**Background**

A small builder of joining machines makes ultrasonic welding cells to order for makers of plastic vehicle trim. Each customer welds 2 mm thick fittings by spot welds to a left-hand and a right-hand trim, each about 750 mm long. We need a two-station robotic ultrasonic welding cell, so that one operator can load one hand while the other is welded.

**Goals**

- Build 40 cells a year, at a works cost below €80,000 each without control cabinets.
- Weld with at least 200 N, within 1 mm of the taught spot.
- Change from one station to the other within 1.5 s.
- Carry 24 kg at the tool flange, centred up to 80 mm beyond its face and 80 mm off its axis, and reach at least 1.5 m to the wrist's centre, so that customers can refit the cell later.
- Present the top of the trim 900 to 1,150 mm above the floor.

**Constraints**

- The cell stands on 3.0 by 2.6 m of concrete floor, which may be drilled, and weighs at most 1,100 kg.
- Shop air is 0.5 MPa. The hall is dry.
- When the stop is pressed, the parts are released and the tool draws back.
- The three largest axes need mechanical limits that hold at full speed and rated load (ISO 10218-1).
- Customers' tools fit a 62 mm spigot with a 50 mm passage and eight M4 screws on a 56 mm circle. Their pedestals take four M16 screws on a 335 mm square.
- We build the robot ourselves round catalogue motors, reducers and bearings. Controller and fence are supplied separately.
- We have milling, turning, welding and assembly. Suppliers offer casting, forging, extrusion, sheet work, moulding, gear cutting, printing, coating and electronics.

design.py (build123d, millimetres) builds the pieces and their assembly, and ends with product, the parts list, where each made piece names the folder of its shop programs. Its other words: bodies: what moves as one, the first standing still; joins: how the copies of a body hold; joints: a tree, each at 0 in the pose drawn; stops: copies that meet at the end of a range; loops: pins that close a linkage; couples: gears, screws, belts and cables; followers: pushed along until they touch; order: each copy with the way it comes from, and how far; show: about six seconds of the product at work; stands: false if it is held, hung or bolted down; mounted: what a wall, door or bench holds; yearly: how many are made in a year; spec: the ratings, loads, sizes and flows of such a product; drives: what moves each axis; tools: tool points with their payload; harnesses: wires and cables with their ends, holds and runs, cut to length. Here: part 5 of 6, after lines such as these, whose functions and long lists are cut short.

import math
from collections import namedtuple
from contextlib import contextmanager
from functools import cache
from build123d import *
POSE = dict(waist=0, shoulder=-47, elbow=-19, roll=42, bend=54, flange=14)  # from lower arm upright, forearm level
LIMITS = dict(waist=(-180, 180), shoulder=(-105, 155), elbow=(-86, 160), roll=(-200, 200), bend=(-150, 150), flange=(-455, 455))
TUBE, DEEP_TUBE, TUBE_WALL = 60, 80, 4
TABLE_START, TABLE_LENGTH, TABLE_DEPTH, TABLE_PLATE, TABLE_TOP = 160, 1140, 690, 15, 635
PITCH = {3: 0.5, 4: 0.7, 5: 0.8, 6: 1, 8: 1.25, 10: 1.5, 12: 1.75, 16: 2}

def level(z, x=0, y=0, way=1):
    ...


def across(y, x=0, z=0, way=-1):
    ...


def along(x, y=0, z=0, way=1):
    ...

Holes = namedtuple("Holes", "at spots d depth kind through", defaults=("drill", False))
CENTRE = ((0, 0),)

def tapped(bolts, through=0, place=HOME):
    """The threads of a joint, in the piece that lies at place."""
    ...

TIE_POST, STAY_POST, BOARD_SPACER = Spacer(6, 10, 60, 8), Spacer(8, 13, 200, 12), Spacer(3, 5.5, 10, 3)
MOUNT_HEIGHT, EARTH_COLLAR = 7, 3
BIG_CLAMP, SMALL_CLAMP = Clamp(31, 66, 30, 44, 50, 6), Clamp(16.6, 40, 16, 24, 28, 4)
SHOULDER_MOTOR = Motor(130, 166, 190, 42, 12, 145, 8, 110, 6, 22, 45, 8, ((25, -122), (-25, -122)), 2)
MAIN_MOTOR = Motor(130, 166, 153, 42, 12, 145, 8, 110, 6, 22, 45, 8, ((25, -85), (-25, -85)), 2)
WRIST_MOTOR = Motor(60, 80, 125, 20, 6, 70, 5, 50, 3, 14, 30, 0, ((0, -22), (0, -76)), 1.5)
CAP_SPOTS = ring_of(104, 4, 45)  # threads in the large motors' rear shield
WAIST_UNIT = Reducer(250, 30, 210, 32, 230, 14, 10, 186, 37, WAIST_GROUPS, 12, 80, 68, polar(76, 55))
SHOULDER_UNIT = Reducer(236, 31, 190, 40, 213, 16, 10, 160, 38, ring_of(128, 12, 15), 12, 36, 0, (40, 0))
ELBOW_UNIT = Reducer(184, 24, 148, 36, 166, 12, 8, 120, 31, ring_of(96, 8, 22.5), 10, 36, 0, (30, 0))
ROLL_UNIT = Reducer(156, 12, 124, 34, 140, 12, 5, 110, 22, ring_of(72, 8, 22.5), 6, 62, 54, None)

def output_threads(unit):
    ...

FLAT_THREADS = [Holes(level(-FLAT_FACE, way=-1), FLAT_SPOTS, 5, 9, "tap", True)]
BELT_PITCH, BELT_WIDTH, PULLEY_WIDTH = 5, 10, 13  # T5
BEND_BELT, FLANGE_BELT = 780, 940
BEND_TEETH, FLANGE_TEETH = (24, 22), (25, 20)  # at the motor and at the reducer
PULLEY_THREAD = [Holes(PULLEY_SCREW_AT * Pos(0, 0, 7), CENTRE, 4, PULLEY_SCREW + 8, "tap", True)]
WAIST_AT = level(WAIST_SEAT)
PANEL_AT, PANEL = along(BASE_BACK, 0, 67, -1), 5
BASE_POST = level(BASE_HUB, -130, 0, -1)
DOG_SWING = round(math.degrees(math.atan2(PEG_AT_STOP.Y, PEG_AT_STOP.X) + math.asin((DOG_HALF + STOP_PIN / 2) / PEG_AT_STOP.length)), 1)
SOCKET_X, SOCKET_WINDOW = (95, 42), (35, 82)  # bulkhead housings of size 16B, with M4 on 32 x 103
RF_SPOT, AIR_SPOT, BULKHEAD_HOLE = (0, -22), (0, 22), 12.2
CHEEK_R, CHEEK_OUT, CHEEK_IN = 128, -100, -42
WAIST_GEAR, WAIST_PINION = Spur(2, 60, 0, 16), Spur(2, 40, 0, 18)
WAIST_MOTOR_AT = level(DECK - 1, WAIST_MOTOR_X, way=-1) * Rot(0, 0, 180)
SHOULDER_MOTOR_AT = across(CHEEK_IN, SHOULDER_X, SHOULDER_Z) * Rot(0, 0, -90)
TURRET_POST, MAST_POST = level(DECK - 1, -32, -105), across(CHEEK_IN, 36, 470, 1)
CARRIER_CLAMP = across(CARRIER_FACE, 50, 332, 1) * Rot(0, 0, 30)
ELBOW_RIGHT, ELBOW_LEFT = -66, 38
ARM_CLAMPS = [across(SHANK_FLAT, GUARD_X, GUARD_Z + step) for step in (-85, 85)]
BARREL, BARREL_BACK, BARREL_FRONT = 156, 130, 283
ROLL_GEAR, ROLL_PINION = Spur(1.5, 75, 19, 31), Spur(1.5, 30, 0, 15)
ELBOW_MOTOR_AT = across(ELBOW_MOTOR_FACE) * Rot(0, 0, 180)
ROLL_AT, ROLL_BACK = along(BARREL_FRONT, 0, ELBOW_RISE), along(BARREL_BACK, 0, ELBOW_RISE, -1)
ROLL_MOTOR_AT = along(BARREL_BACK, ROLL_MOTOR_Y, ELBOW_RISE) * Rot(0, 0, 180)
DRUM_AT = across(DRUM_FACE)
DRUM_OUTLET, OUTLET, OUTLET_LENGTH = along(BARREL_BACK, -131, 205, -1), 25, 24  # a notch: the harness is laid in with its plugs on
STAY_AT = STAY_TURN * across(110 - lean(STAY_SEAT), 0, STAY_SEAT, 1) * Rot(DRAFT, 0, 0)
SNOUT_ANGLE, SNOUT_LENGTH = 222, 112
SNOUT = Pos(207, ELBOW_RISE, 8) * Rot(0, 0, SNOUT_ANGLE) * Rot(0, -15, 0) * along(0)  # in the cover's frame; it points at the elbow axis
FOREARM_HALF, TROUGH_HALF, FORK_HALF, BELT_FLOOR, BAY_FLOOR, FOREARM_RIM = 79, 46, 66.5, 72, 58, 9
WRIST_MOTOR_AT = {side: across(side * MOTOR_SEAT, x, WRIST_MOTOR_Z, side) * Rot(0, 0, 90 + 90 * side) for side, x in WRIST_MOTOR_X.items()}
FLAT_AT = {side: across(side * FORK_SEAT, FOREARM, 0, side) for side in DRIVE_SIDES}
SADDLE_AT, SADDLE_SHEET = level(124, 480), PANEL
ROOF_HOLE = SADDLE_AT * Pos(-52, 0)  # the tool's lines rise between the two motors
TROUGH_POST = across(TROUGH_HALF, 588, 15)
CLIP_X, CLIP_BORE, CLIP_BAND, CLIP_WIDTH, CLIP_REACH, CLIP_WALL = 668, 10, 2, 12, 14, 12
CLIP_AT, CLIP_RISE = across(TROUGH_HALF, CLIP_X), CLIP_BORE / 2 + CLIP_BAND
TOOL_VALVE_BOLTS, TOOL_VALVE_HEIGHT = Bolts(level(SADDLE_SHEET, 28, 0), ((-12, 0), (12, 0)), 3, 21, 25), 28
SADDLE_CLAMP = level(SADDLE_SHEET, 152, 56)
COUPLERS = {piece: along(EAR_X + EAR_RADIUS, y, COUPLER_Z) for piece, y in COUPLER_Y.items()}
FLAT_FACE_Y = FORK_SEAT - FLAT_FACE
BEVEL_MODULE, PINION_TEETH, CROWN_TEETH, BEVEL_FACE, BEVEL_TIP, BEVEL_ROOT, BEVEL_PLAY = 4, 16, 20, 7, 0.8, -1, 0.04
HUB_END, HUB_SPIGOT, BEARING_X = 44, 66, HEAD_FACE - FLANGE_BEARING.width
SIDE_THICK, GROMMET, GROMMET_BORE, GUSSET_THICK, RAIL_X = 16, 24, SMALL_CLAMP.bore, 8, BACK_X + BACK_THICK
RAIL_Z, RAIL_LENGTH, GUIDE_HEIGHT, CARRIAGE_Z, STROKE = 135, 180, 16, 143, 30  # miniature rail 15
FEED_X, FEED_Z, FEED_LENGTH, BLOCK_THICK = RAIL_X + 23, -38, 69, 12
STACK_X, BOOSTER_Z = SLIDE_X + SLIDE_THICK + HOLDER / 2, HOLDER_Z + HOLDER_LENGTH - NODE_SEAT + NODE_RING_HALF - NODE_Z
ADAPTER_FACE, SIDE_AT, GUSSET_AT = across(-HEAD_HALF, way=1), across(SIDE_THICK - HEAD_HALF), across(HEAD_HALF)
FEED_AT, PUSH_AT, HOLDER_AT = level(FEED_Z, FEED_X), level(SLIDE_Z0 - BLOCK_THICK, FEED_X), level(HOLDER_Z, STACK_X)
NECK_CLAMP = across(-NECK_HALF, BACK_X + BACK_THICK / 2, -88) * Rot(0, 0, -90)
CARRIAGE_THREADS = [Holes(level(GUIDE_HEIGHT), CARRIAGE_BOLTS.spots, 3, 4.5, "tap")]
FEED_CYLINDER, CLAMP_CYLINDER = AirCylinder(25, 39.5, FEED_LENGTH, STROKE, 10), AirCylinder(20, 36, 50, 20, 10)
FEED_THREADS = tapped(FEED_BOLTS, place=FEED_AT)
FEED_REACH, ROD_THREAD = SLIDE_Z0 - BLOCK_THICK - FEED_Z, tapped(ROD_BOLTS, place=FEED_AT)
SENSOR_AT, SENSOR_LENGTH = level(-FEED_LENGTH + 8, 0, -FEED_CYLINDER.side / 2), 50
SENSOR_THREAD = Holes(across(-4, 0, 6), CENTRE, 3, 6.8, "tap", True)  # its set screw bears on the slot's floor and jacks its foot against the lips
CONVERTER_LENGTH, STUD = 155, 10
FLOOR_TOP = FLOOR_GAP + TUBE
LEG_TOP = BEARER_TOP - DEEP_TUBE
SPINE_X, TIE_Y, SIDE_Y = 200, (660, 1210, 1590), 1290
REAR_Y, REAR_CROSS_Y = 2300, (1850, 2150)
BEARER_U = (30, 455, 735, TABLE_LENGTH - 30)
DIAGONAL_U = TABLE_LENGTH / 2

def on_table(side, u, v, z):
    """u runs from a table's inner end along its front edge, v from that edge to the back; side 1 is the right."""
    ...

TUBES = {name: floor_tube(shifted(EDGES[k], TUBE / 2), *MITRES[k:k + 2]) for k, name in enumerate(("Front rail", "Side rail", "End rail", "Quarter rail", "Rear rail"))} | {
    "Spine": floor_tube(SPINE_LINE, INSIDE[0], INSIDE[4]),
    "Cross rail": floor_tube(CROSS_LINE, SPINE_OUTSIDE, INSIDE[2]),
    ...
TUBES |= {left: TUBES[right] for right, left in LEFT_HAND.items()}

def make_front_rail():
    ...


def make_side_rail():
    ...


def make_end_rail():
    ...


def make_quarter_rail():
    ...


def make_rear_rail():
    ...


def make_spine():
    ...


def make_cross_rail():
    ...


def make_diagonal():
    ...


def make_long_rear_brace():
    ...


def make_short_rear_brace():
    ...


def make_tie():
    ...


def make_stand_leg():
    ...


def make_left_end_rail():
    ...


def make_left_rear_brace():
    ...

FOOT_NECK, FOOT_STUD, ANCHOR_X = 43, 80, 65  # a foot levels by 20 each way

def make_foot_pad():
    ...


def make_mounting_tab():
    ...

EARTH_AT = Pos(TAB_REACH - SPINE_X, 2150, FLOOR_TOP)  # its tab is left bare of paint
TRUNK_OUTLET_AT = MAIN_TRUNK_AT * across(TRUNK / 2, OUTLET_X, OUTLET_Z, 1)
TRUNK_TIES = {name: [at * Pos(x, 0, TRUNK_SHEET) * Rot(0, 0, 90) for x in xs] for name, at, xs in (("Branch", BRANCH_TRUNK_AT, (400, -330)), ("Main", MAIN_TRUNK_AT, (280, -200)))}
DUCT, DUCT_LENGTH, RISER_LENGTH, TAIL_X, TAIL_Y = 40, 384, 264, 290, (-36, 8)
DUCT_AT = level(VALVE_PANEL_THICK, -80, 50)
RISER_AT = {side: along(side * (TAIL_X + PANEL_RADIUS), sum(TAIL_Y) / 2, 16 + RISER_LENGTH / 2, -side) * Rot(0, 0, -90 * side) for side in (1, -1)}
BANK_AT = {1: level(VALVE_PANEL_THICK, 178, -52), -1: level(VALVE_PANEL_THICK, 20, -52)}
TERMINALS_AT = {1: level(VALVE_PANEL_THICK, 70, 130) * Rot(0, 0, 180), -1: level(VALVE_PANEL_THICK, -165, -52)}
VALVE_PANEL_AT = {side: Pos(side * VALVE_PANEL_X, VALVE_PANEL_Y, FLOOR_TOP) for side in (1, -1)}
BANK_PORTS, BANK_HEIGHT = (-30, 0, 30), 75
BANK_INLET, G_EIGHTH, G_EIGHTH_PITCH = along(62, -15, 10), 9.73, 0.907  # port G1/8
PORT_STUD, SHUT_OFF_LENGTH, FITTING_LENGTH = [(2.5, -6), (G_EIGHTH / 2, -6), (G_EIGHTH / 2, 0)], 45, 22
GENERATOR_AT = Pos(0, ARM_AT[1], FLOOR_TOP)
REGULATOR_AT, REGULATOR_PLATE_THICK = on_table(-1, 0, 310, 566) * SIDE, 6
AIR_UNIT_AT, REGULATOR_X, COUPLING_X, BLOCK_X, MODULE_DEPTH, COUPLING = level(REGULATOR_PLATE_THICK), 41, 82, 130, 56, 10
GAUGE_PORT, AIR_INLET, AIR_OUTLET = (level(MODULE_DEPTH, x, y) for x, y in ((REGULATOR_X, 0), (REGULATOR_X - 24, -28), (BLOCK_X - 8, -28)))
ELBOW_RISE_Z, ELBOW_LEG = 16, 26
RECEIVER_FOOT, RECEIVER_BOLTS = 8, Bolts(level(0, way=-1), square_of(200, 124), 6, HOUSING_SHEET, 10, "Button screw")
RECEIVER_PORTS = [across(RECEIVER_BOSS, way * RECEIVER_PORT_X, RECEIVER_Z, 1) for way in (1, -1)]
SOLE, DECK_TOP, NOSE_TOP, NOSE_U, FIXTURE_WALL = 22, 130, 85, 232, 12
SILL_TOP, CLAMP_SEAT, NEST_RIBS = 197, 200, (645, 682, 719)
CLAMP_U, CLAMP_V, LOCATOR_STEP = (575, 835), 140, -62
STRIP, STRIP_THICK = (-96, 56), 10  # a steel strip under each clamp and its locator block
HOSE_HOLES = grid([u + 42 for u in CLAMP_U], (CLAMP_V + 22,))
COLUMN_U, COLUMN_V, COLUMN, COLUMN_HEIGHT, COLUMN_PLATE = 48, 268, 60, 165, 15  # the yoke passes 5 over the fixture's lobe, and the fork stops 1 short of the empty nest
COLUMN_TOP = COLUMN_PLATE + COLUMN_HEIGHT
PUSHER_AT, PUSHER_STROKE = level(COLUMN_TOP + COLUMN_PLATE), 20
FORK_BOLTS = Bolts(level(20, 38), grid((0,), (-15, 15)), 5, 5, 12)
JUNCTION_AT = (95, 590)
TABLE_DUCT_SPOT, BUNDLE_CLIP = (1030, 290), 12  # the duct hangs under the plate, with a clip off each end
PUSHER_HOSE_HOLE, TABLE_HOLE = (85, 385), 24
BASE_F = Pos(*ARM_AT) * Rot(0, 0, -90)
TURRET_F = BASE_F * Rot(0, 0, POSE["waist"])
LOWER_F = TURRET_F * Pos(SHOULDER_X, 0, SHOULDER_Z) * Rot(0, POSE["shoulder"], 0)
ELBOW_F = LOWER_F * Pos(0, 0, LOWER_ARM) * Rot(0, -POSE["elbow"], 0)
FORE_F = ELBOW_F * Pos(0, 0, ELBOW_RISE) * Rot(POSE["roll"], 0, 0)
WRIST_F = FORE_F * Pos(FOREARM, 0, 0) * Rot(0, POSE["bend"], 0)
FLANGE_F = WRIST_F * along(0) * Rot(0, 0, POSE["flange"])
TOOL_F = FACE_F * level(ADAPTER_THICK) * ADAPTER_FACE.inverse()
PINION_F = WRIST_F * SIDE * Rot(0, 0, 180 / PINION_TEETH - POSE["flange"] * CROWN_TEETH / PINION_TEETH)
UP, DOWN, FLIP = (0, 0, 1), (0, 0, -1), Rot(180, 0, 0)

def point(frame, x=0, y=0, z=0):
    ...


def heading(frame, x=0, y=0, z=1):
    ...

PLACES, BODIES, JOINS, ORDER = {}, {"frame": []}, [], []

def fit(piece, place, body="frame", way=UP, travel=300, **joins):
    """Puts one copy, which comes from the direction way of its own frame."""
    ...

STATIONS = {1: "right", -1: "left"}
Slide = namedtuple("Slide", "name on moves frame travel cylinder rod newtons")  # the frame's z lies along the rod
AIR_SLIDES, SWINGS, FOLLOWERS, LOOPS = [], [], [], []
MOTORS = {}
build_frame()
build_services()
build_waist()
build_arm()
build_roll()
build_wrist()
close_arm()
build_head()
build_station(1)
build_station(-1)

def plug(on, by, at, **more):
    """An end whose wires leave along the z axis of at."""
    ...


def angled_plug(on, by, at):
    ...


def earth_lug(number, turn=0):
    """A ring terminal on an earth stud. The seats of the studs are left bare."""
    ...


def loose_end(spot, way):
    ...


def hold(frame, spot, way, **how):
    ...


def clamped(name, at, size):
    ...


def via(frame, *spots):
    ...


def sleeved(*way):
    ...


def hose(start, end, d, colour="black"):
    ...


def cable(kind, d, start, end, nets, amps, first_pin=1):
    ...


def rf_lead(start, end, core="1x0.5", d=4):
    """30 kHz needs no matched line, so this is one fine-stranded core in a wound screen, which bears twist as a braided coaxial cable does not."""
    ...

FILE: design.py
def motor_cable(joint, first_pin):
    motor, _, amps = MOTOR_SITES[joint]
    (section, d), brake = SECTION[amps], 0.9 if motor.boss else 0.3
    cores = [*((f"{joint} {net}", colour, amps) for net, colour in zip("UVW", ("red", "white", "blue"))), ("PE", "green-yellow", 0),
             (f"{joint} brake+", "brown 0.25 mm2", brake), (f"{joint} brake-", "black 0.25 mm2", brake)]
    return {"kind": f"4x{section}+2x0.25 PTFE screened robot cable 600 V", "d": d, "from": "power", "to": joint,
            "cores": [[net, str(first_pin + k), str(k + 1), colour, load] for k, (net, colour, load) in enumerate(cores)]}


def encoder_cable(joint, first_pin):
    pairs = [(f"{joint} {net}", colour) for net, colour in (("5V", "red"), ("0V", "black"), ("data+", "yellow"), ("data-", "green"))]
    return cable("6x0.14 screened robot cable, three twisted pairs", 4.2, "signal", f"{joint} encoder", [*pairs, *BATTERY_NETS, (f"{joint} screen", DRAIN)], 0.15, first_pin)


MOTOR_SITES = {"waist": (MAIN_MOTOR, TURRET_F * WAIST_MOTOR_AT, 8), "shoulder": (SHOULDER_MOTOR, TURRET_F * SHOULDER_MOTOR_AT, 13), "elbow": (MAIN_MOTOR, ELBOW_F * ELBOW_MOTOR_AT, 8),
               "roll": (WRIST_MOTOR, ELBOW_F * ROLL_MOTOR_AT, 2.5), "bend": (WRIST_MOTOR, FORE_F * WRIST_MOTOR_AT[1], 2.5), "flange": (WRIST_MOTOR, FORE_F * WRIST_MOTOR_AT[-1], 2.5)}
SECTION = {13: (2.5, 8.4), 8: (1.5, 7.2), 2.5: (0.5, 5.5)}  # amps: mm2, and the cable's diameter
DRAIN, BATTERY_NETS = "bare", (("VBAT", "orange"), ("GND", "grey"))
RF_PLUG = "BNC"
SENSOR_CABLE, SENSOR_NETS = ("3x0.14 screened robot cable", 3), (("sensor 24V", "brown"), ("sensor 0V", "blue"), ("stroke", "black"), ("sensor screen", DRAIN))
COIL_NETS = (("0V", "blue"), ("Y1", "brown"), ("Y2", "black"), ("Y3", "white"))
SWITCH_NETS = (("24V", "brown"), ("0V", "blue"), ("switch", "black"))
BANK_NETS = (*COIL_NETS, ("24V", "red"), ("pusher", "grey"), ("clamp 1", "pink"), ("clamp 2", "green"))
PANEL_F, SADDLE_F, SNOUT_F = BASE_F * PANEL_AT, FORE_F * SADDLE_AT, ELBOW_F * DRUM_AT * SNOUT
VALVE_F = SADDLE_F * TOOL_VALVE_BOLTS.at


def coupler_ends(mouth):
    return {name: plug(f"{piece}-1", by, SADDLE_F * COUPLERS[piece] * mouth) for name, piece, by in (("rf", "RF bulkhead", RF_PLUG), ("sensor", "Sensor coupler", "M8 4"))}


def arm_harness():
    ends = {name: plug(f"Socket housing-{k}", f"heavy-duty {pins}", PANEL_F * level(PANEL - 13, SOCKET_X[k - 1], way=-1), drawn=f"{insert}-1", amps=amps, keyed="coding pins")
            for k, (name, insert, pins, amps) in enumerate((("power", "Socket insert", 40, 16), ("signal", "Signal insert", 72, 10)), 1)}
    ends |= {"battery": {"board": "Battery board-1", "ref": "J1"}, "saddle earth": earth_lug(2, -90), "plate earth": earth_lug(4, 180),
             "rf in": plug("RF bulkhead-2", RF_PLUG, PANEL_F * level(-14, *RF_SPOT, -1)), "air in": plug("Air bulkhead-1", "fitting", PANEL_F * level(-14, *AIR_SPOT, -1)),
             "coils": plug("Tool valve-1", "M8 3", VALVE_F * along(50, -7, 19)), "air": plug("Tool valve-1", "fitting", VALVE_F * along(50, 7, 14)), **coupler_ends(level(PANEL + 14))}
    wires = [["PE", f"power.{pin}", f"{name} earth.1", "1.5 mm2 PTFE green-yellow", 0] for pin, name in ((37, "saddle"), (38, "plate"))]
    cables = [rf_lead("rf in", "rf"), cable("3x0.14 robot cable", 3, "signal", "coils", COIL_NETS[:3], 0.1, 43), cable(*SENSOR_CABLE, "signal", "sensor", SENSOR_NETS, 0.07, 46), hose("air in", "air", 6)]
    swivels = {"roll": 45, "bend": 90, "flange": -90}
    for k, (joint, (motor, at, _)) in enumerate(MOTOR_SITES.items()):
        for name, by, (x, z) in zip((joint, f"{joint} encoder"), ("M23 6", "M17 8") if motor.boss else ("M17 6", "M12 8"), motor.sockets):
            socket = at * across(-motor.side / 2 - motor.boss, x, z)
            ends[name] = plug(MOTORS[joint]["case"], by, socket) if motor.boss else angled_plug(MOTORS[joint]["case"], by, socket * Rot(0, 0, swivels[joint]))
        wires += [[net, f"battery.{2 * k + pin}", f"signal.{7 * k + 4 + pin}", f"AWG26 PTFE {colour}", 0.001] for pin, (net, colour) in enumerate(BATTERY_NETS, 1)]
        cables += [motor_cable(joint, 6 * k + 1), encoder_cable(joint, 7 * k + 1)]
    holds = {"base": hold(BASE_F * BASE_POST, (0, -20, 34), (1, 0, 0), tie="Tie post-1", after="Tie post-1"),
             "mast": hold(TURRET_F * MAST_POST, (-20, 0, 50), (0, -1, 0), tie="Tie post-3"),
             "turret": hold(TURRET_F * TURRET_POST, (19, 0, 50), (0, 1, 0), tie="Tie post-2"),
             "carrier": clamped("Conduit clamp-3", TURRET_F * CARRIER_CLAMP, BIG_CLAMP),
             "lower clamp": clamped("Conduit clamp-1", LOWER_F * ARM_CLAMPS[0], BIG_CLAMP), "upper clamp": clamped("Conduit clamp-2", LOWER_F * ARM_CLAMPS[1], BIG_CLAMP),
             "snout": hold(SNOUT_F, (0, 0, SNOUT_LENGTH - 15), UP, by="Drum cover-1"),
             "casing": hold(ELBOW_F * DRUM_OUTLET, (0, -4, 35), UP, tie="Tie post-4"),
             **{name: hold(ELBOW_F, (STAY_AT * Pos(0, 16, z)).position, (1, 0, 0), tie="Stay post-1") for name, z in (("stay", 100), ("stay top", 188))},
             "root": hold(FORE_F * TROUGH_POST, (0, -14, TROUGH_HALF), (1, 0, 0), tie="Tie post-5"),
             "saddle": clamped("Small conduit clamp-1", SADDLE_F * SADDLE_CLAMP, SMALL_CLAMP), "valve": hold(VALVE_F, (112, -16, 32), (1, -0.6, 0.2))}
    # The plate comes 60 off the base on its leads, and the hatch 100. Loose and greased, the cables take the waist's twist in a turn round its axis and 400 along it.
    # Likewise they lie loose for 650 along the roll axis: 310 degrees a metre, where the thickest of them bears 360.
    runs = [sleeved("power", 245, "base"), sleeved("signal", 245, "base"), sleeved("battery", 290, "base"), ["rf in", 215, "base"], ["air in", 235, "base"], ["plate earth", 250, "base"],
            ["base", 1060, *via(BASE_F, (-60, 70, 35), (20, 130, 25), (130, 50, 25), (110, -80, 22), (20, -115, 18), (-8, -45, 24), (0, 0, 85), (0, 0, 225), (5, 2, 350)), "mast"],
            sleeved("mast", 420, *via(TURRET_F, (-22, -24, 525), (-62, -55, 470), (-18, -45, 350)), "turret"),
            sleeved("turret", 265, *via(TURRET_F, (-25, -185, 280), (-100, -200, 298)), "waist"),
            sleeved("turret", 165, *via(TURRET_F, (-20, -160, 282), (-65, -165, 302)), "waist encoder"),
            sleeved("mast", 305, *via(TURRET_F, (0, 25, 535), (-55, 55, 535), (-55, 80, 485)), "shoulder"),
            sleeved("mast", 265, *via(TURRET_F, (5, 20, 545), (-40, 45, 560), (-40, 80, 532)), "shoulder encoder"),
            sleeved("turret", 205, *via(TURRET_F, (-12, -170, 266), (5, -222, 275)), "carrier"),
            {"via": ["carrier", 755, *via(LOWER_F, (-20, -230, -20), (0, -228, 120)), "lower clamp", 170, "upper clamp", 535, *via(LOWER_F, (-30, -228, 620), (0, -220, 750)), "snout"], "cover": "conduit 23"},
            sleeved("snout", 340, *via(ELBOW_F, (200, -163, 194), (238, -155, 218), (240, -120, 212), (180, -125, 205), (135, -131, 205)), "casing"),
            sleeved("casing", 270, *via(ELBOW_F, (42, -108, 232), (38, -50, 255), (100, -20, 270)), "roll"),
            sleeved("casing", 235, *via(ELBOW_F, (30, -112, 228), (15, -60, 250), (60, -35, 262)), "roll encoder"),
            sleeved("casing", 370, *via(ELBOW_F, (35, -115, 255), (10, -40, 275), (-20, 60, 225)), "elbow"),
            sleeved("casing", 385, *via(ELBOW_F, (40, -115, 262), (30, -40, 290), (25, 60, 235)), "elbow encoder"),
            sleeved("casing", 252, *via(ELBOW_F, (40, -112, 235), (-10, -55, 265)), "stay top", 170, *via(ELBOW_F, (-135, 0, 232)), "stay"), ["stay", 656, "root"],
            ["root", 345, *via(FORE_F, (632, -8, 35), (598, -24, 70), (545, -34, 35), (490, -34, 0)), "flange"],
            ["root", 320, *via(FORE_F, (626, 3, 30), (598, 8, 60), (550, 18, 38), (490, 19, 10)), "flange encoder"],
            ["root", 265, *via(FORE_F, (632, 8, 35), (600, 24, 70), (558, 34, 45)), "bend"],
            ["root", 235, *via(FORE_F, (626, -3, 30), (598, -8, 60), (555, -20, 38)), "bend encoder"],
            sleeved("root", 255, *via(FORE_F, (645, -8, 15), (668, -12, 65), (650, -6, 115), (634, 22, 138)), "saddle"),
            {"via": ["saddle", 325, *via(FORE_F, (645, 92, 143), (688, 88, 152), (703, 38, 168), (692, -12, 175), (660, -34, 170)), "valve"], "cover": "conduit 12"},
            *(["valve", length, name] for name, length in (("rf", 120), ("sensor", 100), ("air", 72), ("coils", 40), ("saddle earth", 65)))]
    return {"name": "Arm", "after": "Earth stud-3", "ends": ends, "holds": holds, "runs": runs, "wires": wires, "cables": cables}


def tool_harness():
    ports, tail = {"cooling valve": -9, "return valve": 0, "feed valve": 9}, BOOSTER_Z - CONVERTER_LENGTH
    ends = {**{name: plug("Tool valve-1", "fitting", VALVE_F * along(-20, y, 22, -1)) for name, y in ports.items()}, **coupler_ends(level(-14, way=-1)),
            "saddle earth": earth_lug(3, 90), "head earth": earth_lug(5, 180), "case earth": plug("Converter-1", "screw", TOOL_F * along(STACK_X + 19, 0, tail + 10)),
            "stroke": plug("Feed sensor-1", "lead", TOOL_F * FEED_AT * SENSOR_AT * level(0, 0, -2, -1)),
            "converter": plug("Converter-1", RF_PLUG, TOOL_F * level(tail, STACK_X, way=-1) * Rot(0, 0, 90), exit=heading(TOOL_F, 1, 0, 0)),
            "cooling": plug("Converter-1", "fitting", TOOL_F * along(STACK_X + 19, 0, tail + 30)),
            **{name: plug("Feed cylinder-1", "fitting", TOOL_F * along(FEED_X + FEED_CYLINDER.side / 2, 0, FEED_Z - z)) for name, z in (("feed", FEED_LENGTH - 8), ("return", 8))}}
    ends["rf"]["fitted_in_place"] = True
    holds = {"roof": hold(FORE_F * ROOF_HOLE, (0, 0, -4), UP, by="Roof grommet-1"),
             "trough": hold(FORE_F * TROUGH_POST, (0, -11, CLIP_RISE + 1), (1, 0, 0), tie="Tie post-5"),
             "clip": hold(FORE_F * CLIP_AT, (0, 0, CLIP_RISE), (1, 0, 0), by="Line clip-1"),
             "bracket": hold(TOOL_F * SIDE_AT, (0, 0, SIDE_THICK / 2), UP, by="Grommet-1"),
             "neck": clamped("Small conduit clamp-2", TOOL_F * NECK_CLAMP, SMALL_CLAMP),
             "cylinder": hold(TOOL_F, (106, -40, -55), (1, -0.1, 0.55), tie="Tie post-8"), "fork": hold(TOOL_F, (282, 30, 72), (-1, 0.1, 0.1))}
    # From the clip the sleeved lines make a bow between the cheeks and enter the wrist along the flange's axis. The bow gives for a full bend either way.
    # No line is thicker than 3, so that they bear 250 degrees of twist each way there.
    runs = [*([name, 84, "roof"] for name in ports), ["rf", 110, "roof"], ["sensor", 80, "roof"], ["saddle earth", 125, "roof"],
            sleeved("roof", 305, *via(FORE_F, (428, 20, 60), (432, 31, 5), (470, 36, -24), (530, 38, -12)), "trough", 81, "clip",
                    385, *via(FORE_F, (708, 28, 20), (718, 12, 70), (752, 0, 75)), *via(FLANGE_F, (0, 0, -20), (0, 0, 90)), "bracket"),
            {"via": ["bracket", 275, *via(TOOL_F, (0, 5, -14), (-4, 18, -50), (-16, 2, -86), (4, -30, -90)), "neck", 72, "cylinder"], "cover": "conduit 12"},
            {"via": ["cylinder", 318, *via(TOOL_F, (195, -54, -8), (280, -56, 30), (320, -12, 56)), "fork", 172, "converter"], "cover": "conduit 23"},
            ["fork", 172, *via(TOOL_F, (200, 6, 120)), "cooling"], ["fork", 166, *via(TOOL_F, (200, -12, 104)), "case earth"],
            ["cylinder", 135, *via(TOOL_F, (145, -20, -62), (135, -4, -96)), "feed"], ["cylinder", 105, *via(TOOL_F, (142, -15, -42)), "return"],
            ["cylinder", 175, *via(TOOL_F, (138, -40, -72), (105, -28, -128)), "stroke"], ["cylinder", 185, *via(TOOL_F, (130, -5, -28), (108, 34, -55), (72, 34, -80)), "head earth"]]
    return {"name": "Tool", "after": "Horn-1", "ends": ends, "holds": holds, "runs": runs,
            "wires": [["PE", f"{start} earth.1", f"{end} earth.1", "0.75 mm2 PTFE green-yellow", 0] for start, end in (("saddle", "head"), ("head", "case"))],
            "cables": [rf_lead("rf", "converter", "1x0.25 PTFE", 3), cable(*SENSOR_CABLE, "sensor", "stroke", SENSOR_NETS, 0.07), hose("feed valve", "feed", 3), hose("return valve", "return", 3), hose("cooling valve", "cooling", 3, "blue")]}


BANKS = {side: (f"Valve bank-{k}", VALVE_PANEL_AT[side] * BANK_AT[side]) for k, side in enumerate(STATIONS, 1)}
BOXES = {1: "Switch box-1", -1: "Junction box-3"}


def tied(on, at, d, way=UP):
    """Sticks a tie mount on a copy, and gives the hold of a bundle d across that runs along the y axis of at."""
    return hold(at, (0, 0, MOUNT_HEIGHT + d / 2), (0, 1, 0), tie=fit("Tie mount", at, way=way, travel=30 if way == UP else 120, glue=[on]))


def station_harness(side):
    (bank, at), top, k = BANKS[side], on_table(side, 0, 0, TABLE_TOP), side < 0

    def over(*spots):
        return via(top, *((side * u, v, z) for u, v, z in spots))

    ends = {f"valve {n}": plug(bank, "fitting", at * level(BANK_HEIGHT, x, -25)) for n, x in enumerate(BANK_PORTS, 1)}
    ends |= {f"input {n}": plug(bank, "M8 3", at * level(BANK_HEIGHT, x, 20), keyed="numbered sleeves") for n, x in enumerate(BANK_PORTS, 1)}
    riser, duct = f"Short duct-{k + 1}", f"Short duct-{k + 3}"  # their covers are left off
    tails = dict(zip(ends, (220, 195, 185, 190, 160, 135) if side > 0 else (350, 385, 420, 335, 370, 405)))
    runs = [*([name, length, "riser foot"] for name, length in tails.items()), {"via": ["riser foot", 60, "riser head"], "in": riser},
            {"via": ["riser head", 328, *over((1125, 555, -140), (1060, 550, -112), (1030, 515, -45)), "duct start"], "cover": "spiral"},
            {"via": ["duct start", 305, "duct end"], "in": duct}, {"via": ["duct end", 165, *over((1022, 85, -55)), "fork", 240, "bearer"], "cover": "spiral"}]
    for n, (u, (hole_u, hole_v)) in enumerate(zip(CLAMP_U, HOSE_HOLES), 1):
        ends[f"cylinder {n}"] = plug(f"Clamp cylinder-{2 * k + n}", "fitting", top * along(side * (u + CLAMP_CYLINDER.side / 2), CLAMP_V + 10, CLAMP_SEAT + STRIP_THICK + 30, side))
        ends[f"switch {n}"] = plug(f"Clamp cylinder-{2 * k + n}", "M5 3", top * along(side * (u + CLAMP_CYLINDER.side / 2), CLAMP_V - 2, CLAMP_SEAT + STRIP_THICK + 22, side), keyed="each lead reaches only its own clamp")
        way = over((hole_u + 25, hole_v, -75), (hole_u, hole_v, -20), (hole_u, hole_v, DECK_TOP - 20), (hole_u, hole_v, CLAMP_SEAT))
        runs += [[("bearer", "fork")[n - 1], length - 25 * n, *way, f"{name} {n}"] for name, length in (("cylinder", 480), ("switch", 475))]
    ends["cylinder 3"] = plug(f"Pusher cylinder-{k + 1}", "fitting", top * along(side * (COLUMN_U - 32), COLUMN_V + 10, COLUMN_TOP + COLUMN_PLATE + 10, -side))
    ends["box"] = plug(BOXES[side], "screw", top * (level(COLUMN_TOP + COLUMN_PLATE / 2 - 62, COLUMN_U + 16, 380, -1) if side > 0 else across(JUNCTION_AT[1] - 28, -110, 40)))
    runs += [{"via": ["bearer", 795, *over((640, 200, -110), (450, 270, -110), (135, 375, -105), (*PUSHER_HOSE_HOLE, -50)), "table"], "cover": "spiral"},
             ["table", 255, *over((30, 350, 100), (-12, 300, 175)), "cylinder 3"], ["table", 105 if side > 0 else 225, "box"]]
    holds = {**{name: hold(VALVE_PANEL_AT[side] * RISER_AT[side], (x, 12.5, 16), (1, 0, 0), tie=riser) for name, x in (("riser foot", 54), ("riser head", 114))},
             **{name: hold(PLACES["Bundle clip"][n], (0, 0, BUNDLE_CLIP / 2 + CLIP_BAND), (side, 0, 0), by=f"Bundle clip-{n + 1}") for n, name in enumerate(("duct start", "duct end"), 2 * k)},
             "fork": hold(on_table(side, 950, 110, TABLE_TOP), (0, 0, -95), (-side, 0.4, 0)),
             "bearer": tied(f"Bearer-{4 * k + 3}", on_table(side, BEARER_U[2], 180, LEG_TOP) * FLIP * Rot(0, 0, 90), 10.5),
             "table": hold(on_table(side, *PUSHER_HOSE_HOLE, TABLE_TOP), (0, 0, 30), UP)}
    cables = [*(hose(f"valve {n}", f"cylinder {n}", 4) for n in (1, 2, 3)),
              *(cable("3x0.14 cable", 3, f"input {n}", end, [(f"{net} {n}", colour) for net, colour in SWITCH_NETS], 0.01) for n, end in enumerate(("switch 1", "switch 2", "box"), 1))]
    return {"name": f"{STATIONS[side].title()} clamps", "ends": ends, "holds": holds, "runs": runs, "cables": cables}


def lead(name, start, end, run, what, **holds):
    """One cable or hose from a to b."""
    return {"name": name, "ends": {"a": start, "b": end}, "holds": holds, "runs": [["a", *run, "b"]], "cables": [what]}


def air_link():
    """From the right valve bank through the floor duct and the trunking to the left one."""
    (right, right_at), (left, left_at) = BANKS.values()
    through_duct = via(VALVE_PANEL_AT[1] * DUCT_AT, (140, -98, 40), (85, -18, 57), (6, 0, 14), (-90, 0, 10), (-186, 0, 10))
    return lead("Air link", plug(right, "fitting", right_at * along(-62, -15, 10, -1)), plug(left, "fitting", left_at * along(62, 15, 10)),
                [900, *through_duct, [487, 1290, 180], [490, 1470, 175], [450, 1535, 175], "tie 1", 731, "tie 2", 240, "tie 3", 481, "tie 4", 138, "outlet", 515, [-335, 880, 175], "diagonal", 295], hose("a", "b", 8),
                **{f"tie {k}": hold(at, (0, 0, MOUNT_HEIGHT + 4), (0, 1, 0), tie=f"Tie mount-{k}") for k, at in enumerate(TRUNK_TIES["Branch"] + TRUNK_TIES["Main"], 1)},
                outlet=hold(TRUNK_OUTLET_AT, (0, 0, -1), UP, by="Trunk grommet-1"), diagonal=tied("Diagonal-2", on_table(-1, DIAGONAL_U, 800, FLOOR_TOP) * Rot(0, 0, 80), 8))


def valve_leads(side):
    """A plug lead joins the bank to its terminal box, from which the cable goes on to the cabinet."""
    (bank, at), hand = BANKS[side], STATIONS[side].title()
    box, box_at = f"Junction box-{1 + (side < 0)}", VALVE_PANEL_AT[side] * TERMINALS_AT[side]
    run = [290, [810, 1160, 240], [765, 1230, 250], [770, 1290, 225]] if side > 0 else [54]
    cores = cable("8x0.25 cable", 6, "a", "b", BANK_NETS, 0.15)
    return [lead(f"{hand} bank lead", plug(bank, "M12 8", at * along(-43, 15, 50, -1)), plug(box, "screw", box_at * along(48, 15, 50)), run, cores),
            lead(f"{hand} valve lead", plug(box, "screw", box_at * (across(-28, 0, 25) if side > 0 else across(30, 25, 25, 1))), loose_end((side * 450, REAR_Y - 10, FLOOR_TOP + 3), (0, -1, 0)), [705 if side > 0 else 900, "brace", 455], cores,
                 brace=tied("Long rear brace-1" if side > 0 else "Left rear brace-1", Pos(side * 450, REAR_CROSS_Y[0], FLOOR_TOP), 6))]


def switch_lead(side):
    """The arm starts only when the switches of pusher and clamps report them shut"""
    top, u = on_table(side, 0, 0, TABLE_TOP), side * (COLUMN_U - 32)
    switch = plug(f"Pusher cylinder-{1 + (side < 0)}", "lead", top * along(u, COLUMN_V + 32, COLUMN_TOP + COLUMN_PLATE + 16, -side))
    inlet, run = (along(u, 370, 220, -1), [130]) if side > 0 else (across(JUNCTION_AT[1] - 28, -70, 25), [420, *via(top, (20, 340, 150), (-30, 460, 25))])
    return lead(f"{STATIONS[side].title()} pusher switch", switch, plug(BOXES[side], "screw", top * inlet), run, cable("3x0.14 cable", 3, "a", "b", SWITCH_NETS, 0.01))

def service_leads():
    (_, right_at), (_, left_at) = BANKS.values()
    top, unit, back = on_table(-1, 0, 0, TABLE_TOP), REGULATOR_AT * AIR_UNIT_AT, GENERATOR_AT * across(200, 0, 150, 1)
    receiver_in, receiver_out = (plug("Air receiver-1", "fitting", PLACES["Air receiver"][0] * at) for at in RECEIVER_PORTS)
    (hole_u, hole_v), rear = PUSHER_HOSE_HOLE, REAR_Y - 10
    return [
        lead("Shop air", loose_end((1385, 1000, 205), (-1, 0, 0)), plug("Shut off valve-1", "fitting", right_at * BANK_INLET * Pos(0, 0, SHUT_OFF_LENGTH)),
             [370, [1275, 1020, 180], [1175, 1080, 135], [1120, 1110, 160]], hose("a", "b", 8, "blue")),
        air_link(),
        lead("Regulator inlet", plug("Hose fitting-1", "fitting", left_at * BANK_INLET * Pos(0, 0, FITTING_LENGTH)), plug("Hose fitting-2", "fitting", unit * AIR_INLET * Pos(0, 0, FITTING_LENGTH)),
             [760, [-560, 1100, 215], [-300, 990, 430], "rail", 760, *via(top, (-140, 430, -70), (-hole_u, hole_v, -20), (-hole_u, hole_v, 20), (-30, 365, 60), (5, 280, 25)), "column",
              290, *via(top, (-45, 125, 50), (-80, 140, 95), (-115, 110, 60)), "corner", 415, *via(top, (-55, -25, -45), (18, 5, -98), (20, 150, -100))], hose("a", "b", 10),
             rail=tied("Upper rail-4", on_table(-1, 300, TABLE_DEPTH - TUBE / 2, LEG_TOP), 10, (0, 1, 0.2)),
             column=tied("Table plate-2", top * Pos(-18, 175), 10), corner=tied("Table plate-2", top * Pos(-90, 25) * Rot(0, 0, 25), 10)),
        lead("Regulator outlet", plug("Elbow fitting-1", "fitting", unit * AIR_OUTLET * across(ELBOW_LEG, 0, ELBOW_RISE_Z, 1)), receiver_in,
             [1180, *via(top, (126, 235, 0), (158, 258, 36), (182, 300, -10), (140, 390, -200)), [-12, 570, 268], [0, 690, 215], [130, 830, 178], "spine",
              965, [258, 1170, 175], [275, 1600, 175], "long", 305, "short", 870, [420, 2250, 215], [640, 2275, 420], [800, 2200, 635]], hose("a", "b", 8),
             spine=tied("Spine-1", Pos(SPINE_X, 950, FLOOR_TOP), 8), long=tied("Long rear brace-1", Pos(380, REAR_CROSS_Y[0], FLOOR_TOP), 8),
             short=tied("Short rear brace-1", Pos(380, REAR_CROSS_Y[1], FLOOR_TOP), 8)),
        lead("Receiver outlet", receiver_out, plug("Air bulkhead-1", "fitting", PANEL_F * level(PANEL + 14, *AIR_SPOT)),
             [840, [670, 2190, 640], [470, 2270, 440], [315, 2250, 215], "brace", 700, [200, 1990, 260], [30, 1830, 510]], hose("a", "b", 8),
             brace=tied("Short rear brace-1", Pos(300, REAR_CROSS_Y[1], FLOOR_TOP), 8)),
        lead("RF lead", plug("Generator-1", RF_PLUG, back * Pos(60, 0)), plug("RF bulkhead-2", RF_PLUG, PANEL_F * level(PANEL + 14, *RF_SPOT)),
             [450, [60, 1760, 340], [40, 1850, 500]], rf_lead("a", "b")),
        lead("Generator mains", plug("Generator-1", "lead", back * Pos(-60, 90)), loose_end((-SPINE_X, rear, FLOOR_TOP + 4), (0, -1, 0)), [395, "spine", 345],
             cable("3x1 mains cable", 7.5, "a", "b", (("L", "brown"), ("N", "blue"), ("PE", "green-yellow")), 3), spine=tied("Spine-2", Pos(-SPINE_X, 1950, FLOOR_TOP), 7.5)),
        lead("Generator control", plug("Generator-1", "M12 5", back * Pos(100, 90)), loose_end((SPINE_X, rear, FLOOR_TOP + 3), (0, -1, 0)), [345, "spine", 345],
             cable("4x0.34 screened cable", 5, "a", "b", (("0V", "blue"), ("start", "brown"), ("ready", "black"), ("fault", "white"), ("screen", DRAIN)), 0.01), spine=tied("Spine-1", Pos(SPINE_X, 1950, FLOOR_TOP), 5)),
        {"name": "Frame earth", "ends": {"a": earth_lug(1), "b": loose_end((EARTH_AT.position.X, rear, FLOOR_TOP + 5), (0, -1, 0))},
         "runs": [["a", 132, "b"]], "wires": [["PE", "a.1", "b.1", "6 mm2 green-yellow"]]},
        *valve_leads(1), *valve_leads(-1)]


HARNESSES = [arm_harness(), tool_harness(), *map(station_harness, STATIONS), *map(switch_lead, STATIONS), *service_leads()]


# ================================================================ parts list
BLUE, WHITE, YELLOW, GREY = "#1558c0 paint", "#ecece8 paint", "#ffa40c paint", "#787c7c paint"
STEEL, CAST_ALLOY, BILLET, GEAR_STEEL = "mild steel S235", "aluminium A356", "aluminium 6061-T6", "case-hardening steel 16MnCr5"
MADE = [
    (STEEL, WHITE, [*TUBES, "End cap", "Foot pad", "Leg pad", "Mounting tab", "Stand plate", "Regulator plate"]),
    (STEEL, "#8a7868 paint", ["Table plate"]),
    (STEEL, "blackened steel", ["Column foot", "Clamp strip", "Push fork"]),
    (STEEL, BLUE, ["Harness carrier", "Connector plate", "Battery hatch"]),
    ("steel DC01", BLUE, ["Harness guard"]),
    ("steel DC01", GREY, ["Housing plinth", "Housing tray", "Hood cheek", "Hood hatch", "Hood"]),
    (STEEL, "#a8966e paint", ["Motor shield"]),
    ("galvanised steel DX51D", "zinc steel", ["Main trunk", "Branch trunk", "Main lid", "Branch lid"]),
    ("ductile iron", BLUE, ["Base", "Turret"]),
    (CAST_ALLOY, BLUE, ["Lower arm", "Elbow housing", "Forearm", "Wrist body", "Left belt cover", "Right belt cover"]),
    (CAST_ALLOY, YELLOW, ["Right fixture base", "Left fixture base"]),
    (CAST_ALLOY, "aluminium", ["Right nest", "Left nest"]),
    ("aluminium 5052-H32", BLUE, ["Pocket cover"]),
    ("aluminium 5052-H32", "aluminium", ["Belly plate", "Belly bracket", "Valve saddle", "Right valve panel", "Left valve panel"]),
    ("aluminium 6063-T6", "aluminium", ["Column"]),
    (BILLET, "aluminium", ["Roll cover", "Motor plate", "Tool adapter", "Side plate", "Back plate", "Gusset", "Feed bracket", "Push block", "Slide plate", "Stack holder", "Converter collar", "Locator block", "Column head"]),
    (GEAR_STEEL, "steel", ["Waist gear", "Waist pinion", "Roll gear", "Roll pinion"]),
    ("wear steel 450 HB", "steel", ["Bevel pinion", "Bevel gear"]),
    ("steel C45", "blackened steel", ["Tool flange", "Head ring", "Centre tube", "Passage sleeve", "Node ring", "Node cap", "Clamp finger"]),
    ("aluminium 7075-T6", "aluminium", ["Booster"]),
    ("titanium grade 2", "#6a6254 titanium", ["Horn"]),
    ("alloy steel 42CrMo4", "blackened steel", ["Stop pin", "Stop peg"]),
    ("structural steel S355", "blackened steel", ["Stop dog"]),
    ("TPU", "black rubber", ["Shoulder bumper", "Elbow bumper"]),  # 95 Shore A
    ("PA12", "black plastic", ["Tube liner", "Roll bush"]),
    ("PA12", "#f08a1c paint", ["Shoulder cap", "Carrier cap", "Hub cap"]),
    ("PA12", BLUE, ["Drum cover"]),
    ("stainless steel 304", "stainless steel", ["Mesh shim"]),
    ("FR4", "green plastic", ["Battery board"])]


def threads(patterns):
    return [{"male": False, "d": h.d, "pitch": PITCH[h.d], "from": point(h.at, x, y), "to": point(h.at, x, y, -h.depth)} for h in patterns for x, y in h.spots]


def stud(d, z0, z1, pitch=0):
    return [{"male": True, "d": d, "pitch": pitch or PITCH[d], "from": [0, 0, z0], "to": [0, 0, z1]}]


def bought(name, material, finish, grams, thread_list=()):
    return {"bought": name, "material": material, "finish": finish, "grams": grams} | ({"threads": thread_list} if thread_list else {})


def motor_parts(kind, motor, name, grams):
    rear = threads([Holes(level(motor.encoder - motor.length, way=-1), CAP_SPOTS, 4, 9, "tap")]) if motor.boss else ()
    parts = [("case", "aluminium", "black paint", 0.2, rear), ("stator", "copper", "copper", 0.4, ()), ("rotor", "steel", "steel", 0.22, ()),
             ("brake", "steel", "zinc steel", 0.14, ()), ("encoder", "PBT-GF30", "#2a2228 plastic", 0.04, ())]
    return {f"{kind} motor {part}": bought(name, material, finish, round(share * grams), tapped_holes) for part, material, finish, share, tapped_holes in parts}


def cycloid_parts(kind, unit, name, grams):
    parts = [("case", "alloy steel", BLUE, 0.32, ()), ("carrier", "alloy steel", "steel", 0.35, threads(output_threads(unit))), ("disc", "bearing steel", "ground steel", 0.115, ()),
             ("bearing", "bearing steel", "ground steel", 0.03, ()), ("input", "alloy steel", "blackened steel", 0.034, ()),
             ("seal", "rubber FKM", "black rubber", 0.003, ()), ("O ring", "rubber NBR", "black rubber", 0.0002, ())]
    return {f"{kind} reducer {part}": bought(name, material, finish, round(share * grams), tapped_holes) for part, material, finish, share, tapped_holes in parts}


def strain_wave_parts(kind, name, grams, holes):
    return {f"{kind} reducer case": bought(name, "alloy steel", BLUE if kind == "Roll" else "steel", round(0.5 * grams)),
            f"{kind} reducer output": bought(name, "bearing steel", "ground steel", round(0.38 * grams), threads(holes)),
            f"{kind} reducer input": bought(name, "alloy steel", "blackened steel", round(0.12 * grams))}


def bearing_parts(kind, name, grams):
    return {f"{kind} bearing {part} ring": bought(name, "bearing steel", "ground steel", grams / 2) for part in ("outer", "inner")}


def spacer_threads(size):
    return stud(size.m, 0, -size.stud) + threads([Holes(level(size.length), CENTRE, size.m, 7)])


def ports(*places):
    return [{"male": False, "d": G_EIGHTH, "pitch": G_EIGHTH_PITCH, "from": point(at), "to": point(at, 0, 0, -8)} for at in places]


PORT_THREAD = stud(G_EIGHTH, 0, -6, G_EIGHTH_PITCH)
AIR_UNIT = "air service unit G1/8: filter regulator 0.5 MPa, wall coupling and venting hand valve"
SERVO = "AC servo motor 200 V {}, with 24 V spring brake and 17-bit absolute encoder, keyed shaft with oil seal, IP67 round sockets"
ROLL_REDUCER = "strain wave reducer, large-bore hollow unit 32, 30 to 1, 54 N m, bore 50, crossed roller output"
FOOT, GUIDE, SOCKET = "levelling foot M16 x 80, base 84, rubber pad, 800 kg", "profile rail and carriage miniature 15, long, 180 long, 6.37 kN", "heavy-duty panel connector 16B with screen clamps, crimp insert of 40 contacts, 16 A 500 V, or of 72, 10 A 250 V"
FEED = "double-acting compact air cylinder 25 x 30, ISO 21287, extended rod, with position sensor 24 V, 0 to 10 V, to 0.05 mm"
CLAMP = "lever clamp air cylinder 20 x 20 with fork head and slotted rod, spring return, with piston switch 24 V"
PUSHER = "guided air cylinder 16 x 20, spring return, with piston switch 24 V"
STANDARDS = {"Screw": "ISO4762", "Button screw": "ISO7380", "Set screw": "ISO4026", "Washer": "ISO7089", "O ring": "ORING"}
PIECES = {
    **{name: {"folder": name.lower().replace(" ", "_"), "material": material, "finish": finish} for material, finish, names in MADE for name in names},
    **{name: {"bought": f"{STANDARDS[name.rpartition(' ')[0]]} {name.split()[-1]}"} for name in PLACES if name.rpartition(" ")[0] in STANDARDS},
    **motor_parts("Main", MAIN_MOTOR, SERVO.format("1.5 kW, 7.2 N m, 8 A, 4500 rpm at most"), 7200),
    **motor_parts("Shoulder", SHOULDER_MOTOR, SERVO.format("3 kW, 14.3 N m, 13 A, 4500 rpm at most"), 11000),
    **motor_parts("Wrist", WRIST_MOTOR, SERVO.format("400 W, 1.27 N m, 2.5 A, 6000 rpm at most"), 1600),
    **cycloid_parts("Waist", WAIST_UNIT, "hollow cycloidal reducer size 100C, 81 to 1, 980 N m, angular contact main bearings", 18500),
    **cycloid_parts("Shoulder", SHOULDER_UNIT, "two-stage cycloidal reducer size 160N, 141 to 1, 1600 N m, angular contact main bearings", 18500),
    **cycloid_parts("Elbow", ELBOW_UNIT, "two-stage cycloidal reducer size 60N, 121 to 1, 600 N m, angular contact main bearings", 8900),
    **strain_wave_parts("Roll", ROLL_REDUCER, 4400, output_threads(ROLL_UNIT)),
    "Roll reducer O ring": bought(ROLL_REDUCER, "rubber NBR", "black rubber", 2),
    **strain_wave_parts("Bend", "strain wave reducer, flat high-torque unit 20, 80 to 1, 61 N m mean and 96 peak, 6500 rpm, crossed roller output", 800, FLAT_THREADS),
    **strain_wave_parts("Flange", "strain wave reducer, flat high-torque unit 20, 50 to 1, 33 N m and 73 peak, 6500 rpm, crossed roller output", 800, FLAT_THREADS),
    **bearing_parts("Roll", "thin section bearing 60 x 78 x 10, radial, 11.4 kN", 104),
    **bearing_parts("Fork", "thin section bearing 70 x 90 x 10, radial, sealed", 134),
    **bearing_parts("Flange", "crossed roller bearing 70 x 100 x 13, split outer ring, 27.7 kN", 350),
    "Waist seal": bought("V-ring seal VL, free bore 305 and width 10.5, stretched onto 320", "rubber NBR", "black rubber", 60),
    "Roll seal": bought("shaft seal 53 x 68 x 6", "rubber NBR", "black rubber", 10),
    "Flange seal": bought("shaft seal 80 x 92 x 5", "rubber NBR", "black rubber", 10),
    "Centre tube seal": bought("shaft seal 60 x 72 x 8", "rubber FKM", "black rubber", 16),
    "Passage seal": bought("shaft seal 52 x 60 x 4", "rubber NBR", "black rubber", 5),
    "Cup plug": bought("cup plug DIN 443, 10", "steel", "zinc steel", 1),
    "Dog washer": bought("large washer ISO 7093, 10.5 x 30 x 2.5", "steel", "zinc steel", 12),
    "Buffer sleeve": bought("polyurethane buffer sleeve 36 x 20, 90 Shore A", "TPU", "black rubber", 12),
    "Blanking plug": bought("blanking plug for hole 16", "rubber EPDM", "black rubber", 2),
    **{f"{name} pulley": bought(f"timing pulley T5, {teeth} teeth, 10 mm belt, bore 14, keyway, tapped M4", "aluminium", "aluminium", grams, threads(PULLEY_THREAD))
       for name, teeth, grams in (("Bend motor", BEND_TEETH[0], 35), ("Bend reducer", BEND_TEETH[1], 28), ("Flange motor", FLANGE_TEETH[0], 38), ("Flange reducer", FLANGE_TEETH[1], 22))},
    **{f"{kind} belt": bought(f"timing belt T5, 10 wide, endless, {length} long, {length // BELT_PITCH} teeth", "rubber", "black rubber", round(0.024 * length)) | {"flexible": True}
       for kind, length in (("Bend", BEND_BELT), ("Flange", FLANGE_BELT))},
    "Grease nipple": bought("grease nipple M6", "steel", "zinc steel", 4, stud(6, 0, -5)),
    "Vent plug": bought("hexagon socket taper plug M6", "steel", "zinc steel", 1.5, stud(6, 0, -8)),
    "Core plug": bought("blanking plug for hole 44", "rubber EPDM", "#1558c0 rubber", 10),
    "Earth stud": bought("earthing stud M6 with collar, serrated washer and nut", "brass", "brass", 9, stud(6, 0, -8)),
    "Tie post": bought("hexagon standoff M6 x 60, male-female", "steel", "zinc steel", 40, spacer_threads(TIE_POST)),
    "Stay post": bought("hexagon standoff M8 x 200, male-female", "steel", "zinc steel", 230, spacer_threads(STAY_POST)),
    "Board spacer": bought("hexagon standoff M3 x 10, male-female", "brass", "brass", 2, spacer_threads(BOARD_SPACER)),
    "Conduit clamp": bought("split conduit clamp for size 23 conduit", "PA6", "black plastic", 55),
    "Small conduit clamp": bought("split conduit clamp for size 12 conduit", "PA6", "black plastic", 12),
    "Grommet": bought("end grommet for size 12 conduit, with strain relief, hole 24", "rubber EPDM", "black rubber", 8),
    **{name: bought(f"rubber-lined P-clip DIN 3016, {bore} x 12, hole 6.6", "steel", "zinc steel", 5) for name, bore in (("Line clip", CLIP_BORE), ("Bundle clip", BUNDLE_CLIP))},
    "Roof grommet": bought("push-in strain relief grommet 8, hole 16", "rubber EPDM", "black rubber", 3),
    "Trunk grommet": bought("push-in grommet 8 for sheet, hole 16", "rubber EPDM", "black rubber", 2),
    "Table grommet": bought("push-in grommet 20, hole 24", "rubber EPDM", "black rubber", 4),
    "Tie mount": bought("self-adhesive cable tie mount 28 x 28", "PA6", "white plastic", 2),
    "Socket housing": bought(SOCKET, "aluminium", "grey paint", 95),
    "Socket insert": bought(SOCKET, "PC", "#c8c4b8 plastic", 70),
    "Signal insert": bought(SOCKET, "PC", "#c8c4b8 plastic", 70),
    "RF bulkhead": bought("SHV coaxial bulkhead coupler M12 x 1, 3.5 kV", "brass", "nickel", 20, stud(12, PANEL, -8, 1)),
    "Sensor coupler": bought("bulkhead coupler M12 x 1 for screened four-pole sensor plugs, 60 V", "brass", "nickel", 16, stud(12, PANEL, -8, 1)),
    "Air bulkhead": bought("bulkhead fitting M12 x 1, push-in for 6 mm tube inside and 8 mm outside", "brass", "nickel", 20, stud(12, PANEL, -8, 1)),
    "Bulkhead nut": bought("panel nut M12 x 1", "brass", "nickel", 3, [{"male": False, "d": 12, "pitch": 1, "from": [0, 0, 0], "to": [0, 0, 3]}]),
    "Tool valve": bought("solenoid valve manifold 24 V 1 W, spring return: 5/2 with throttled exhausts for the feed, 2/2 throttled to 15 l/min for cooling", "aluminium", "aluminium", 140),
    "Guide rail": bought(GUIDE, "bearing steel", "ground steel", 190),
    "Guide carriage": bought(GUIDE, "bearing steel", "ground steel", 92, threads(CARRIAGE_THREADS)),
    "Feed cylinder": bought(FEED, "aluminium", "aluminium", 195, threads(FEED_THREADS)),
    "Feed sensor": bought(FEED, "PA6-GF30", "black plastic", 5, threads([SENSOR_THREAD])),
    "Feed rod": bought(FEED, "stainless steel", "stainless steel", 60, threads(ROD_THREAD)),
    "Converter": bought("ultrasonic converter 30 kHz 600 W, air cooled, SHV socket, earth terminal, M8 stud", "aluminium", "aluminium", 700, stud(8, 0, STUD)),
    "Stack stud": {"bought": "ISO4026 M8x20"},
    "Tool dowel": {"bought": "ISO2338 4x12"},
    "Tool diamond pin": bought("diamond locating pin 4, hardened and ground, shank 4 p6 x 6", "steel", "ground steel", 1),
    "Bend dowel": bought("diamond locating pin 6, hardened and ground, shank 6 p6 x 7", "steel", "ground steel", 3),
    "Link dowel": bought("diamond locating pin 10, hardened and ground, shank 10 p6 x 12", "steel", "ground steel", 12),
    "Base dowel": {"bought": "ISO2338 12x35"},
    "Fixture dowel": {"bought": "ISO2338 12x24"},
    "Diamond pin": bought("diamond locating pin 12, hardened and ground, shank 10 p6 x 12", "steel", "ground steel", 14),
    "Pin bush": bought("press-fit drill bush DIN 179 A 12 x 12, hardened, bore F7, outside 18 n6", "steel", "ground steel", 13),
    "Lock nut": {"bought": "ISO4032 M16"},
    "Grip nut": {"bought": "ISO4032 M4"},
    "Levelling foot": bought(FOOT, "steel", "chrome", 520, stud(16, FOOT_NECK, FOOT_NECK + FOOT_STUD)),
    "Foot sole": bought(FOOT, "rubber", "#b0602a rubber", 40),
    "Anchor foot": bought("bolt-down levelling foot M16 x 80, captive stud, steel base with two holes 14 for floor anchors, 20 kN down and 10 kN up", "steel", "zinc steel", 1150,
                          stud(16, FOOT_NECK, FOOT_NECK + FOOT_STUD)),
    "Generator": bought("ultrasonic generator 30 kHz 600 W, 230 V, with mains fuse T5A, fan and overload trip", "steel", "#3c3e3c paint", 9000),
    "Valve bank": bought("valve bank, three spring-return 3/2 solenoid valves 24 V 1 W and three switch inputs", "aluminium", "#4c4c4c paint", 900, ports(BANK_INLET)),
    "Shut off valve": bought("hand slide valve 3/2 G1/8 for 8 mm tube, venting downstream", "aluminium", "aluminium", 30, PORT_THREAD),
    "Hose fitting": bought("push-in fitting G1/8 for 10 mm tube", "brass", "nickel", 18, PORT_THREAD),
    **{name: bought(f"slotted wiring duct 40 x 40, {length} long", "PVC", "#b8babc plastic", round(0.3 * length)) for name, length in (("Slotted duct", DUCT_LENGTH), ("Short duct", RISER_LENGTH))},
    "Air regulator": bought(AIR_UNIT, "aluminium", "#cfcdc4 paint", 480, ports(GAUGE_PORT, AIR_INLET)),
    "Air coupling": bought(AIR_UNIT, "aluminium", "#dcc4ac paint", 70),
    "Air block": bought(AIR_UNIT, "aluminium", "#cfcdc4 paint", 450, ports(AIR_OUTLET)),
    "Air receiver": bought("air receiver 5 l, 1.1 MPa, with tapped feet and two push-in ports for 8 mm tube", "steel", "grey paint", 3300, threads(tapped(RECEIVER_BOLTS, RECEIVER_FOOT))),
    "Air gauge": bought("pressure gauge 48, 0 to 1 MPa, back entry G1/8", "steel", "stainless steel", 70, PORT_THREAD),
    "Elbow fitting": bought("swivel elbow push-in fitting G1/8 for 8 mm tube", "PBT-GF30", "#5c5c5c plastic", 18, PORT_THREAD),
    "Clamp cylinder": bought(CLAMP, "aluminium", "aluminium", 120),
    "Pivot pin": {"bought": "ISO2338 4x16"},
    "Rod pin": {"bought": "ISO2338 4x10"},
    "Clamp rod": bought(CLAMP, "stainless steel", "stainless steel", 45),
    "Pusher cylinder": bought(PUSHER, "aluminium", "aluminium", 240),
    "Pusher yoke": bought(PUSHER, "steel", "nickel", 130, threads(tapped(FORK_BOLTS))),
    "Switch box": bought("terminal box 124 x 64 x 60", "ABS", "#bdb9ac plastic", 180),
    "Junction box": bought("junction box 96 x 60 x 75", "ABS", "#f0ece0 plastic", 160)}

# ================================================================ motion
AXES = [("waist", "frame", "turret", TURRET_F, UP), ("shoulder", "turret", "lower arm", LOWER_F * Pos(0, CHEEK_OUT), (0, 1, 0)),
        ("elbow", "lower arm", "elbow housing", ELBOW_F * Pos(0, ELBOW_RIGHT), (0, -1, 0)), ("roll", "elbow housing", "forearm", FORE_F * Pos(BARREL_FRONT, 0), (1, 0, 0)),
        ("bend", "forearm", "wrist", WRIST_F, (0, 1, 0)), ("flange", "wrist", "tool", FLANGE_F * Pos(0, 0, BEARING_X), UP)]
SHAFTS = [("waist input", "turret", BASE_F * WAIST_AT), ("waist rotor", "turret", TURRET_F * WAIST_MOTOR_AT * FLIP),
          ("shoulder rotor", "turret", TURRET_F * SHOULDER_MOTOR_AT * FLIP), ("elbow rotor", "elbow housing", ELBOW_F * ELBOW_MOTOR_AT),
          ("roll input", "elbow housing", ELBOW_F * ROLL_AT), ("roll rotor", "elbow housing", ELBOW_F * ROLL_MOTOR_AT),
          ("bend input", "forearm", FORE_F * FLAT_AT[1]), ("bend rotor", "forearm", FORE_F * WRIST_MOTOR_AT[1]),
          ("flange pinion", "wrist", PINION_F * Pos(0, 0, FLAT_FACE_Y)), ("flange input", "forearm", FORE_F * FLAT_AT[-1]), ("flange rotor", "forearm", FORE_F * WRIST_MOTOR_AT[-1])]
SLIDES = [Slide("feed", "tool", "stack", TOOL_F * FEED_AT, [0, STROKE], "Feed cylinder-1", "Feed rod-1", 225), *AIR_SLIDES]
JOINTS = [
    *({"name": name, "type": "hinge", "on": on, "moves": moves, "at": point(frame), "axis": heading(frame, *axis), "range": [end - POSE[name] for end in LIMITS[name]]} for name, on, moves, frame, axis in AXES),
    *({"name": name, "type": "hinge", "on": on, "moves": name, "at": point(frame), "axis": heading(frame)} for name, on, frame in SHAFTS),
    *({"name": name, "type": "slide", "on": on, "moves": moves, "at": point(frame), "axis": heading(frame), "range": travel} for name, on, moves, frame, travel, *_ in SLIDES),
    *SWINGS]
STOPS = [*({"joint": slide.name, "at": end, "between": [slide.rod, slide.cylinder]} for slide in SLIDES for end in slide.travel),
         *({"joint": "stop dog", "at": way * DOG_SWING, "between": ["Stop dog-1", f"Buffer sleeve-{k}"]} for k, way in enumerate((-1, 1), 1))]


def through_unit(follows, drive, ratio, name, output):
    return {"follows": follows, "drive": drive, "ratio": ratio, "between": [f"{name} reducer input-1", f"{name} reducer {output}-1"], "unit": True}


# Ratios from motor to joint: 121.5, 141, 121, 75, 73.3 and 50.
COUPLES = [
    through_unit("waist input", "waist", 81, "Waist", "carrier"),
    {"follows": "waist rotor", "drive": "waist input", "ratio": -WAIST_GEAR.teeth / WAIST_PINION.teeth, "between": ["Waist pinion-1", "Waist gear-1"]},
    through_unit("shoulder rotor", "shoulder", 141, "Shoulder", "carrier"),
    through_unit("elbow rotor", "elbow", -121, "Elbow", "carrier"),
    through_unit("roll input", "roll", -30, "Roll", "output"),
    {"follows": "roll rotor", "drive": "roll input", "ratio": -ROLL_GEAR.teeth / ROLL_PINION.teeth, "between": ["Roll pinion-1", "Roll gear-1"]},
    through_unit("bend input", "bend", -80, "Bend", "output"),
    {"follows": "bend rotor", "drive": "bend input", "between": ["Bend motor pulley-1", "Bend reducer pulley-1"], "belt": "Bend belt-1"},
    {"follows": "flange pinion", "drive": "flange", "ratio": -CROWN_TEETH / PINION_TEETH, "between": ["Bevel pinion-1", "Bevel gear-1"]},
    through_unit("flange input", "flange pinion", -50, "Flange", "output"),
    {"follows": "flange rotor", "drive": "flange input", "between": ["Flange motor pulley-1", "Flange reducer pulley-1"], "belt": "Flange belt-1"}]
# Rated and peak N m (the lesser of motor x ratio x efficiency and the reducer's rating), and degrees a second.
# The waist's bearing takes 2450 N m of tilt in work, to which the controller keeps the shoulder's acceleration, and 4900 in a stop, which asks 4130.
# The waist's drive is limited to 160 degrees a second, at which its stop dog takes the arm with 24 kg.
RATINGS = dict(waist=(700, 2100, 160), shoulder=(1600, 4000, 190), elbow=(600, 1500, 210), roll=(54, 200, 410), bend=(61, 96, 410), flange=(41, 91, 620))
DRIVES = [*({"joint": joint, "by": [MOTORS[joint]["stator"], MOTORS[joint]["rotor"]], "rated": rated, "peak": peak, "speed": speed, "brake": True}
            | ({"with": "bend"} if joint == "flange" else {}) for joint, (rated, peak, speed) in RATINGS.items()),
          *({"joint": slide.name, "by": [slide.cylinder, slide.rod], "rated": slide.newtons, "peak": slide.newtons, "speed": 100} for slide in SLIDES)]


def go_to(*angles, seconds, meanwhile=()):
    return {"move": dict(zip(POSE, angles)) | dict(meanwhile), "seconds": seconds}


def air(kind, stroke):
    return {"move": {slide.name: stroke for slide in SLIDES if kind in slide.name}, "seconds": 0.2}


# The pushers shut; the horn welds two spots over the right nest and one over the left; the fingers rock open while the arm returns.
# Its pilot meets the part 4 above the nest with 3.5 of the stroke left, and sinks 3: the cylinder's force goes into the weld, and its end stop keeps the horn off an empty nest.
WELD = [{"move": {"feed": STROKE - 3.5}, "seconds": 0.3}, {"move": {"feed": 0}, "seconds": 0.3}]
RETURN = go_to(0, 0, 0, 0, 0, 0, seconds=2.8, meanwhile=air("clamp", CLAMP_CYLINDER.stroke)["move"]) | {"steady": True}
SHOW = [air("pusher", PUSHER_STROKE), go_to(46.6, 47.9, -7.7, -42, -81.6, -14, seconds=1.2), *WELD, go_to(28.1, 43.4, -12, -22, -82.9, -31.7, seconds=0.4), *WELD,
        go_to(-48.2, 43.9, -11.6, -42, -81.5, -14, seconds=1.0), *WELD, RETURN, air("pusher", 0)]

if __name__ == "__main__":
    def copies(name, piece):
        return [place * piece for place in PLACES[name]]

    assembly = Compound(children=[
        *copies("Front rail", make_front_rail()),  # Front rail
        *copies("Side rail", make_side_rail()),  # Side rail
        *copies("End rail", make_end_rail()),  # End rail
        *copies("Quarter rail", make_quarter_rail()),  # Quarter rail
        *copies("Left end rail", make_left_end_rail()),  # Left end rail
        *copies("Rear rail", make_rear_rail()),  # Rear rail
        *copies("Spine", make_spine()),  # Spine
        *copies("Cross rail", make_cross_rail()),  # Cross rail
        *copies("Diagonal", make_diagonal()),  # Diagonal
        *copies("Long rear brace", make_long_rear_brace()),  # Long rear brace
        *copies("Left rear brace", make_left_rear_brace()),  # Left rear brace
        *copies("Short rear brace", make_short_rear_brace()),  # Short rear brace
        *copies("Tie", make_tie()),  # Tie
        *copies("Foot pad", make_foot_pad()),  # Foot pad
        *copies("Mounting tab", make_mounting_tab()),  # Mounting tab
        *copies("Stand leg", make_stand_leg()),  # Stand leg
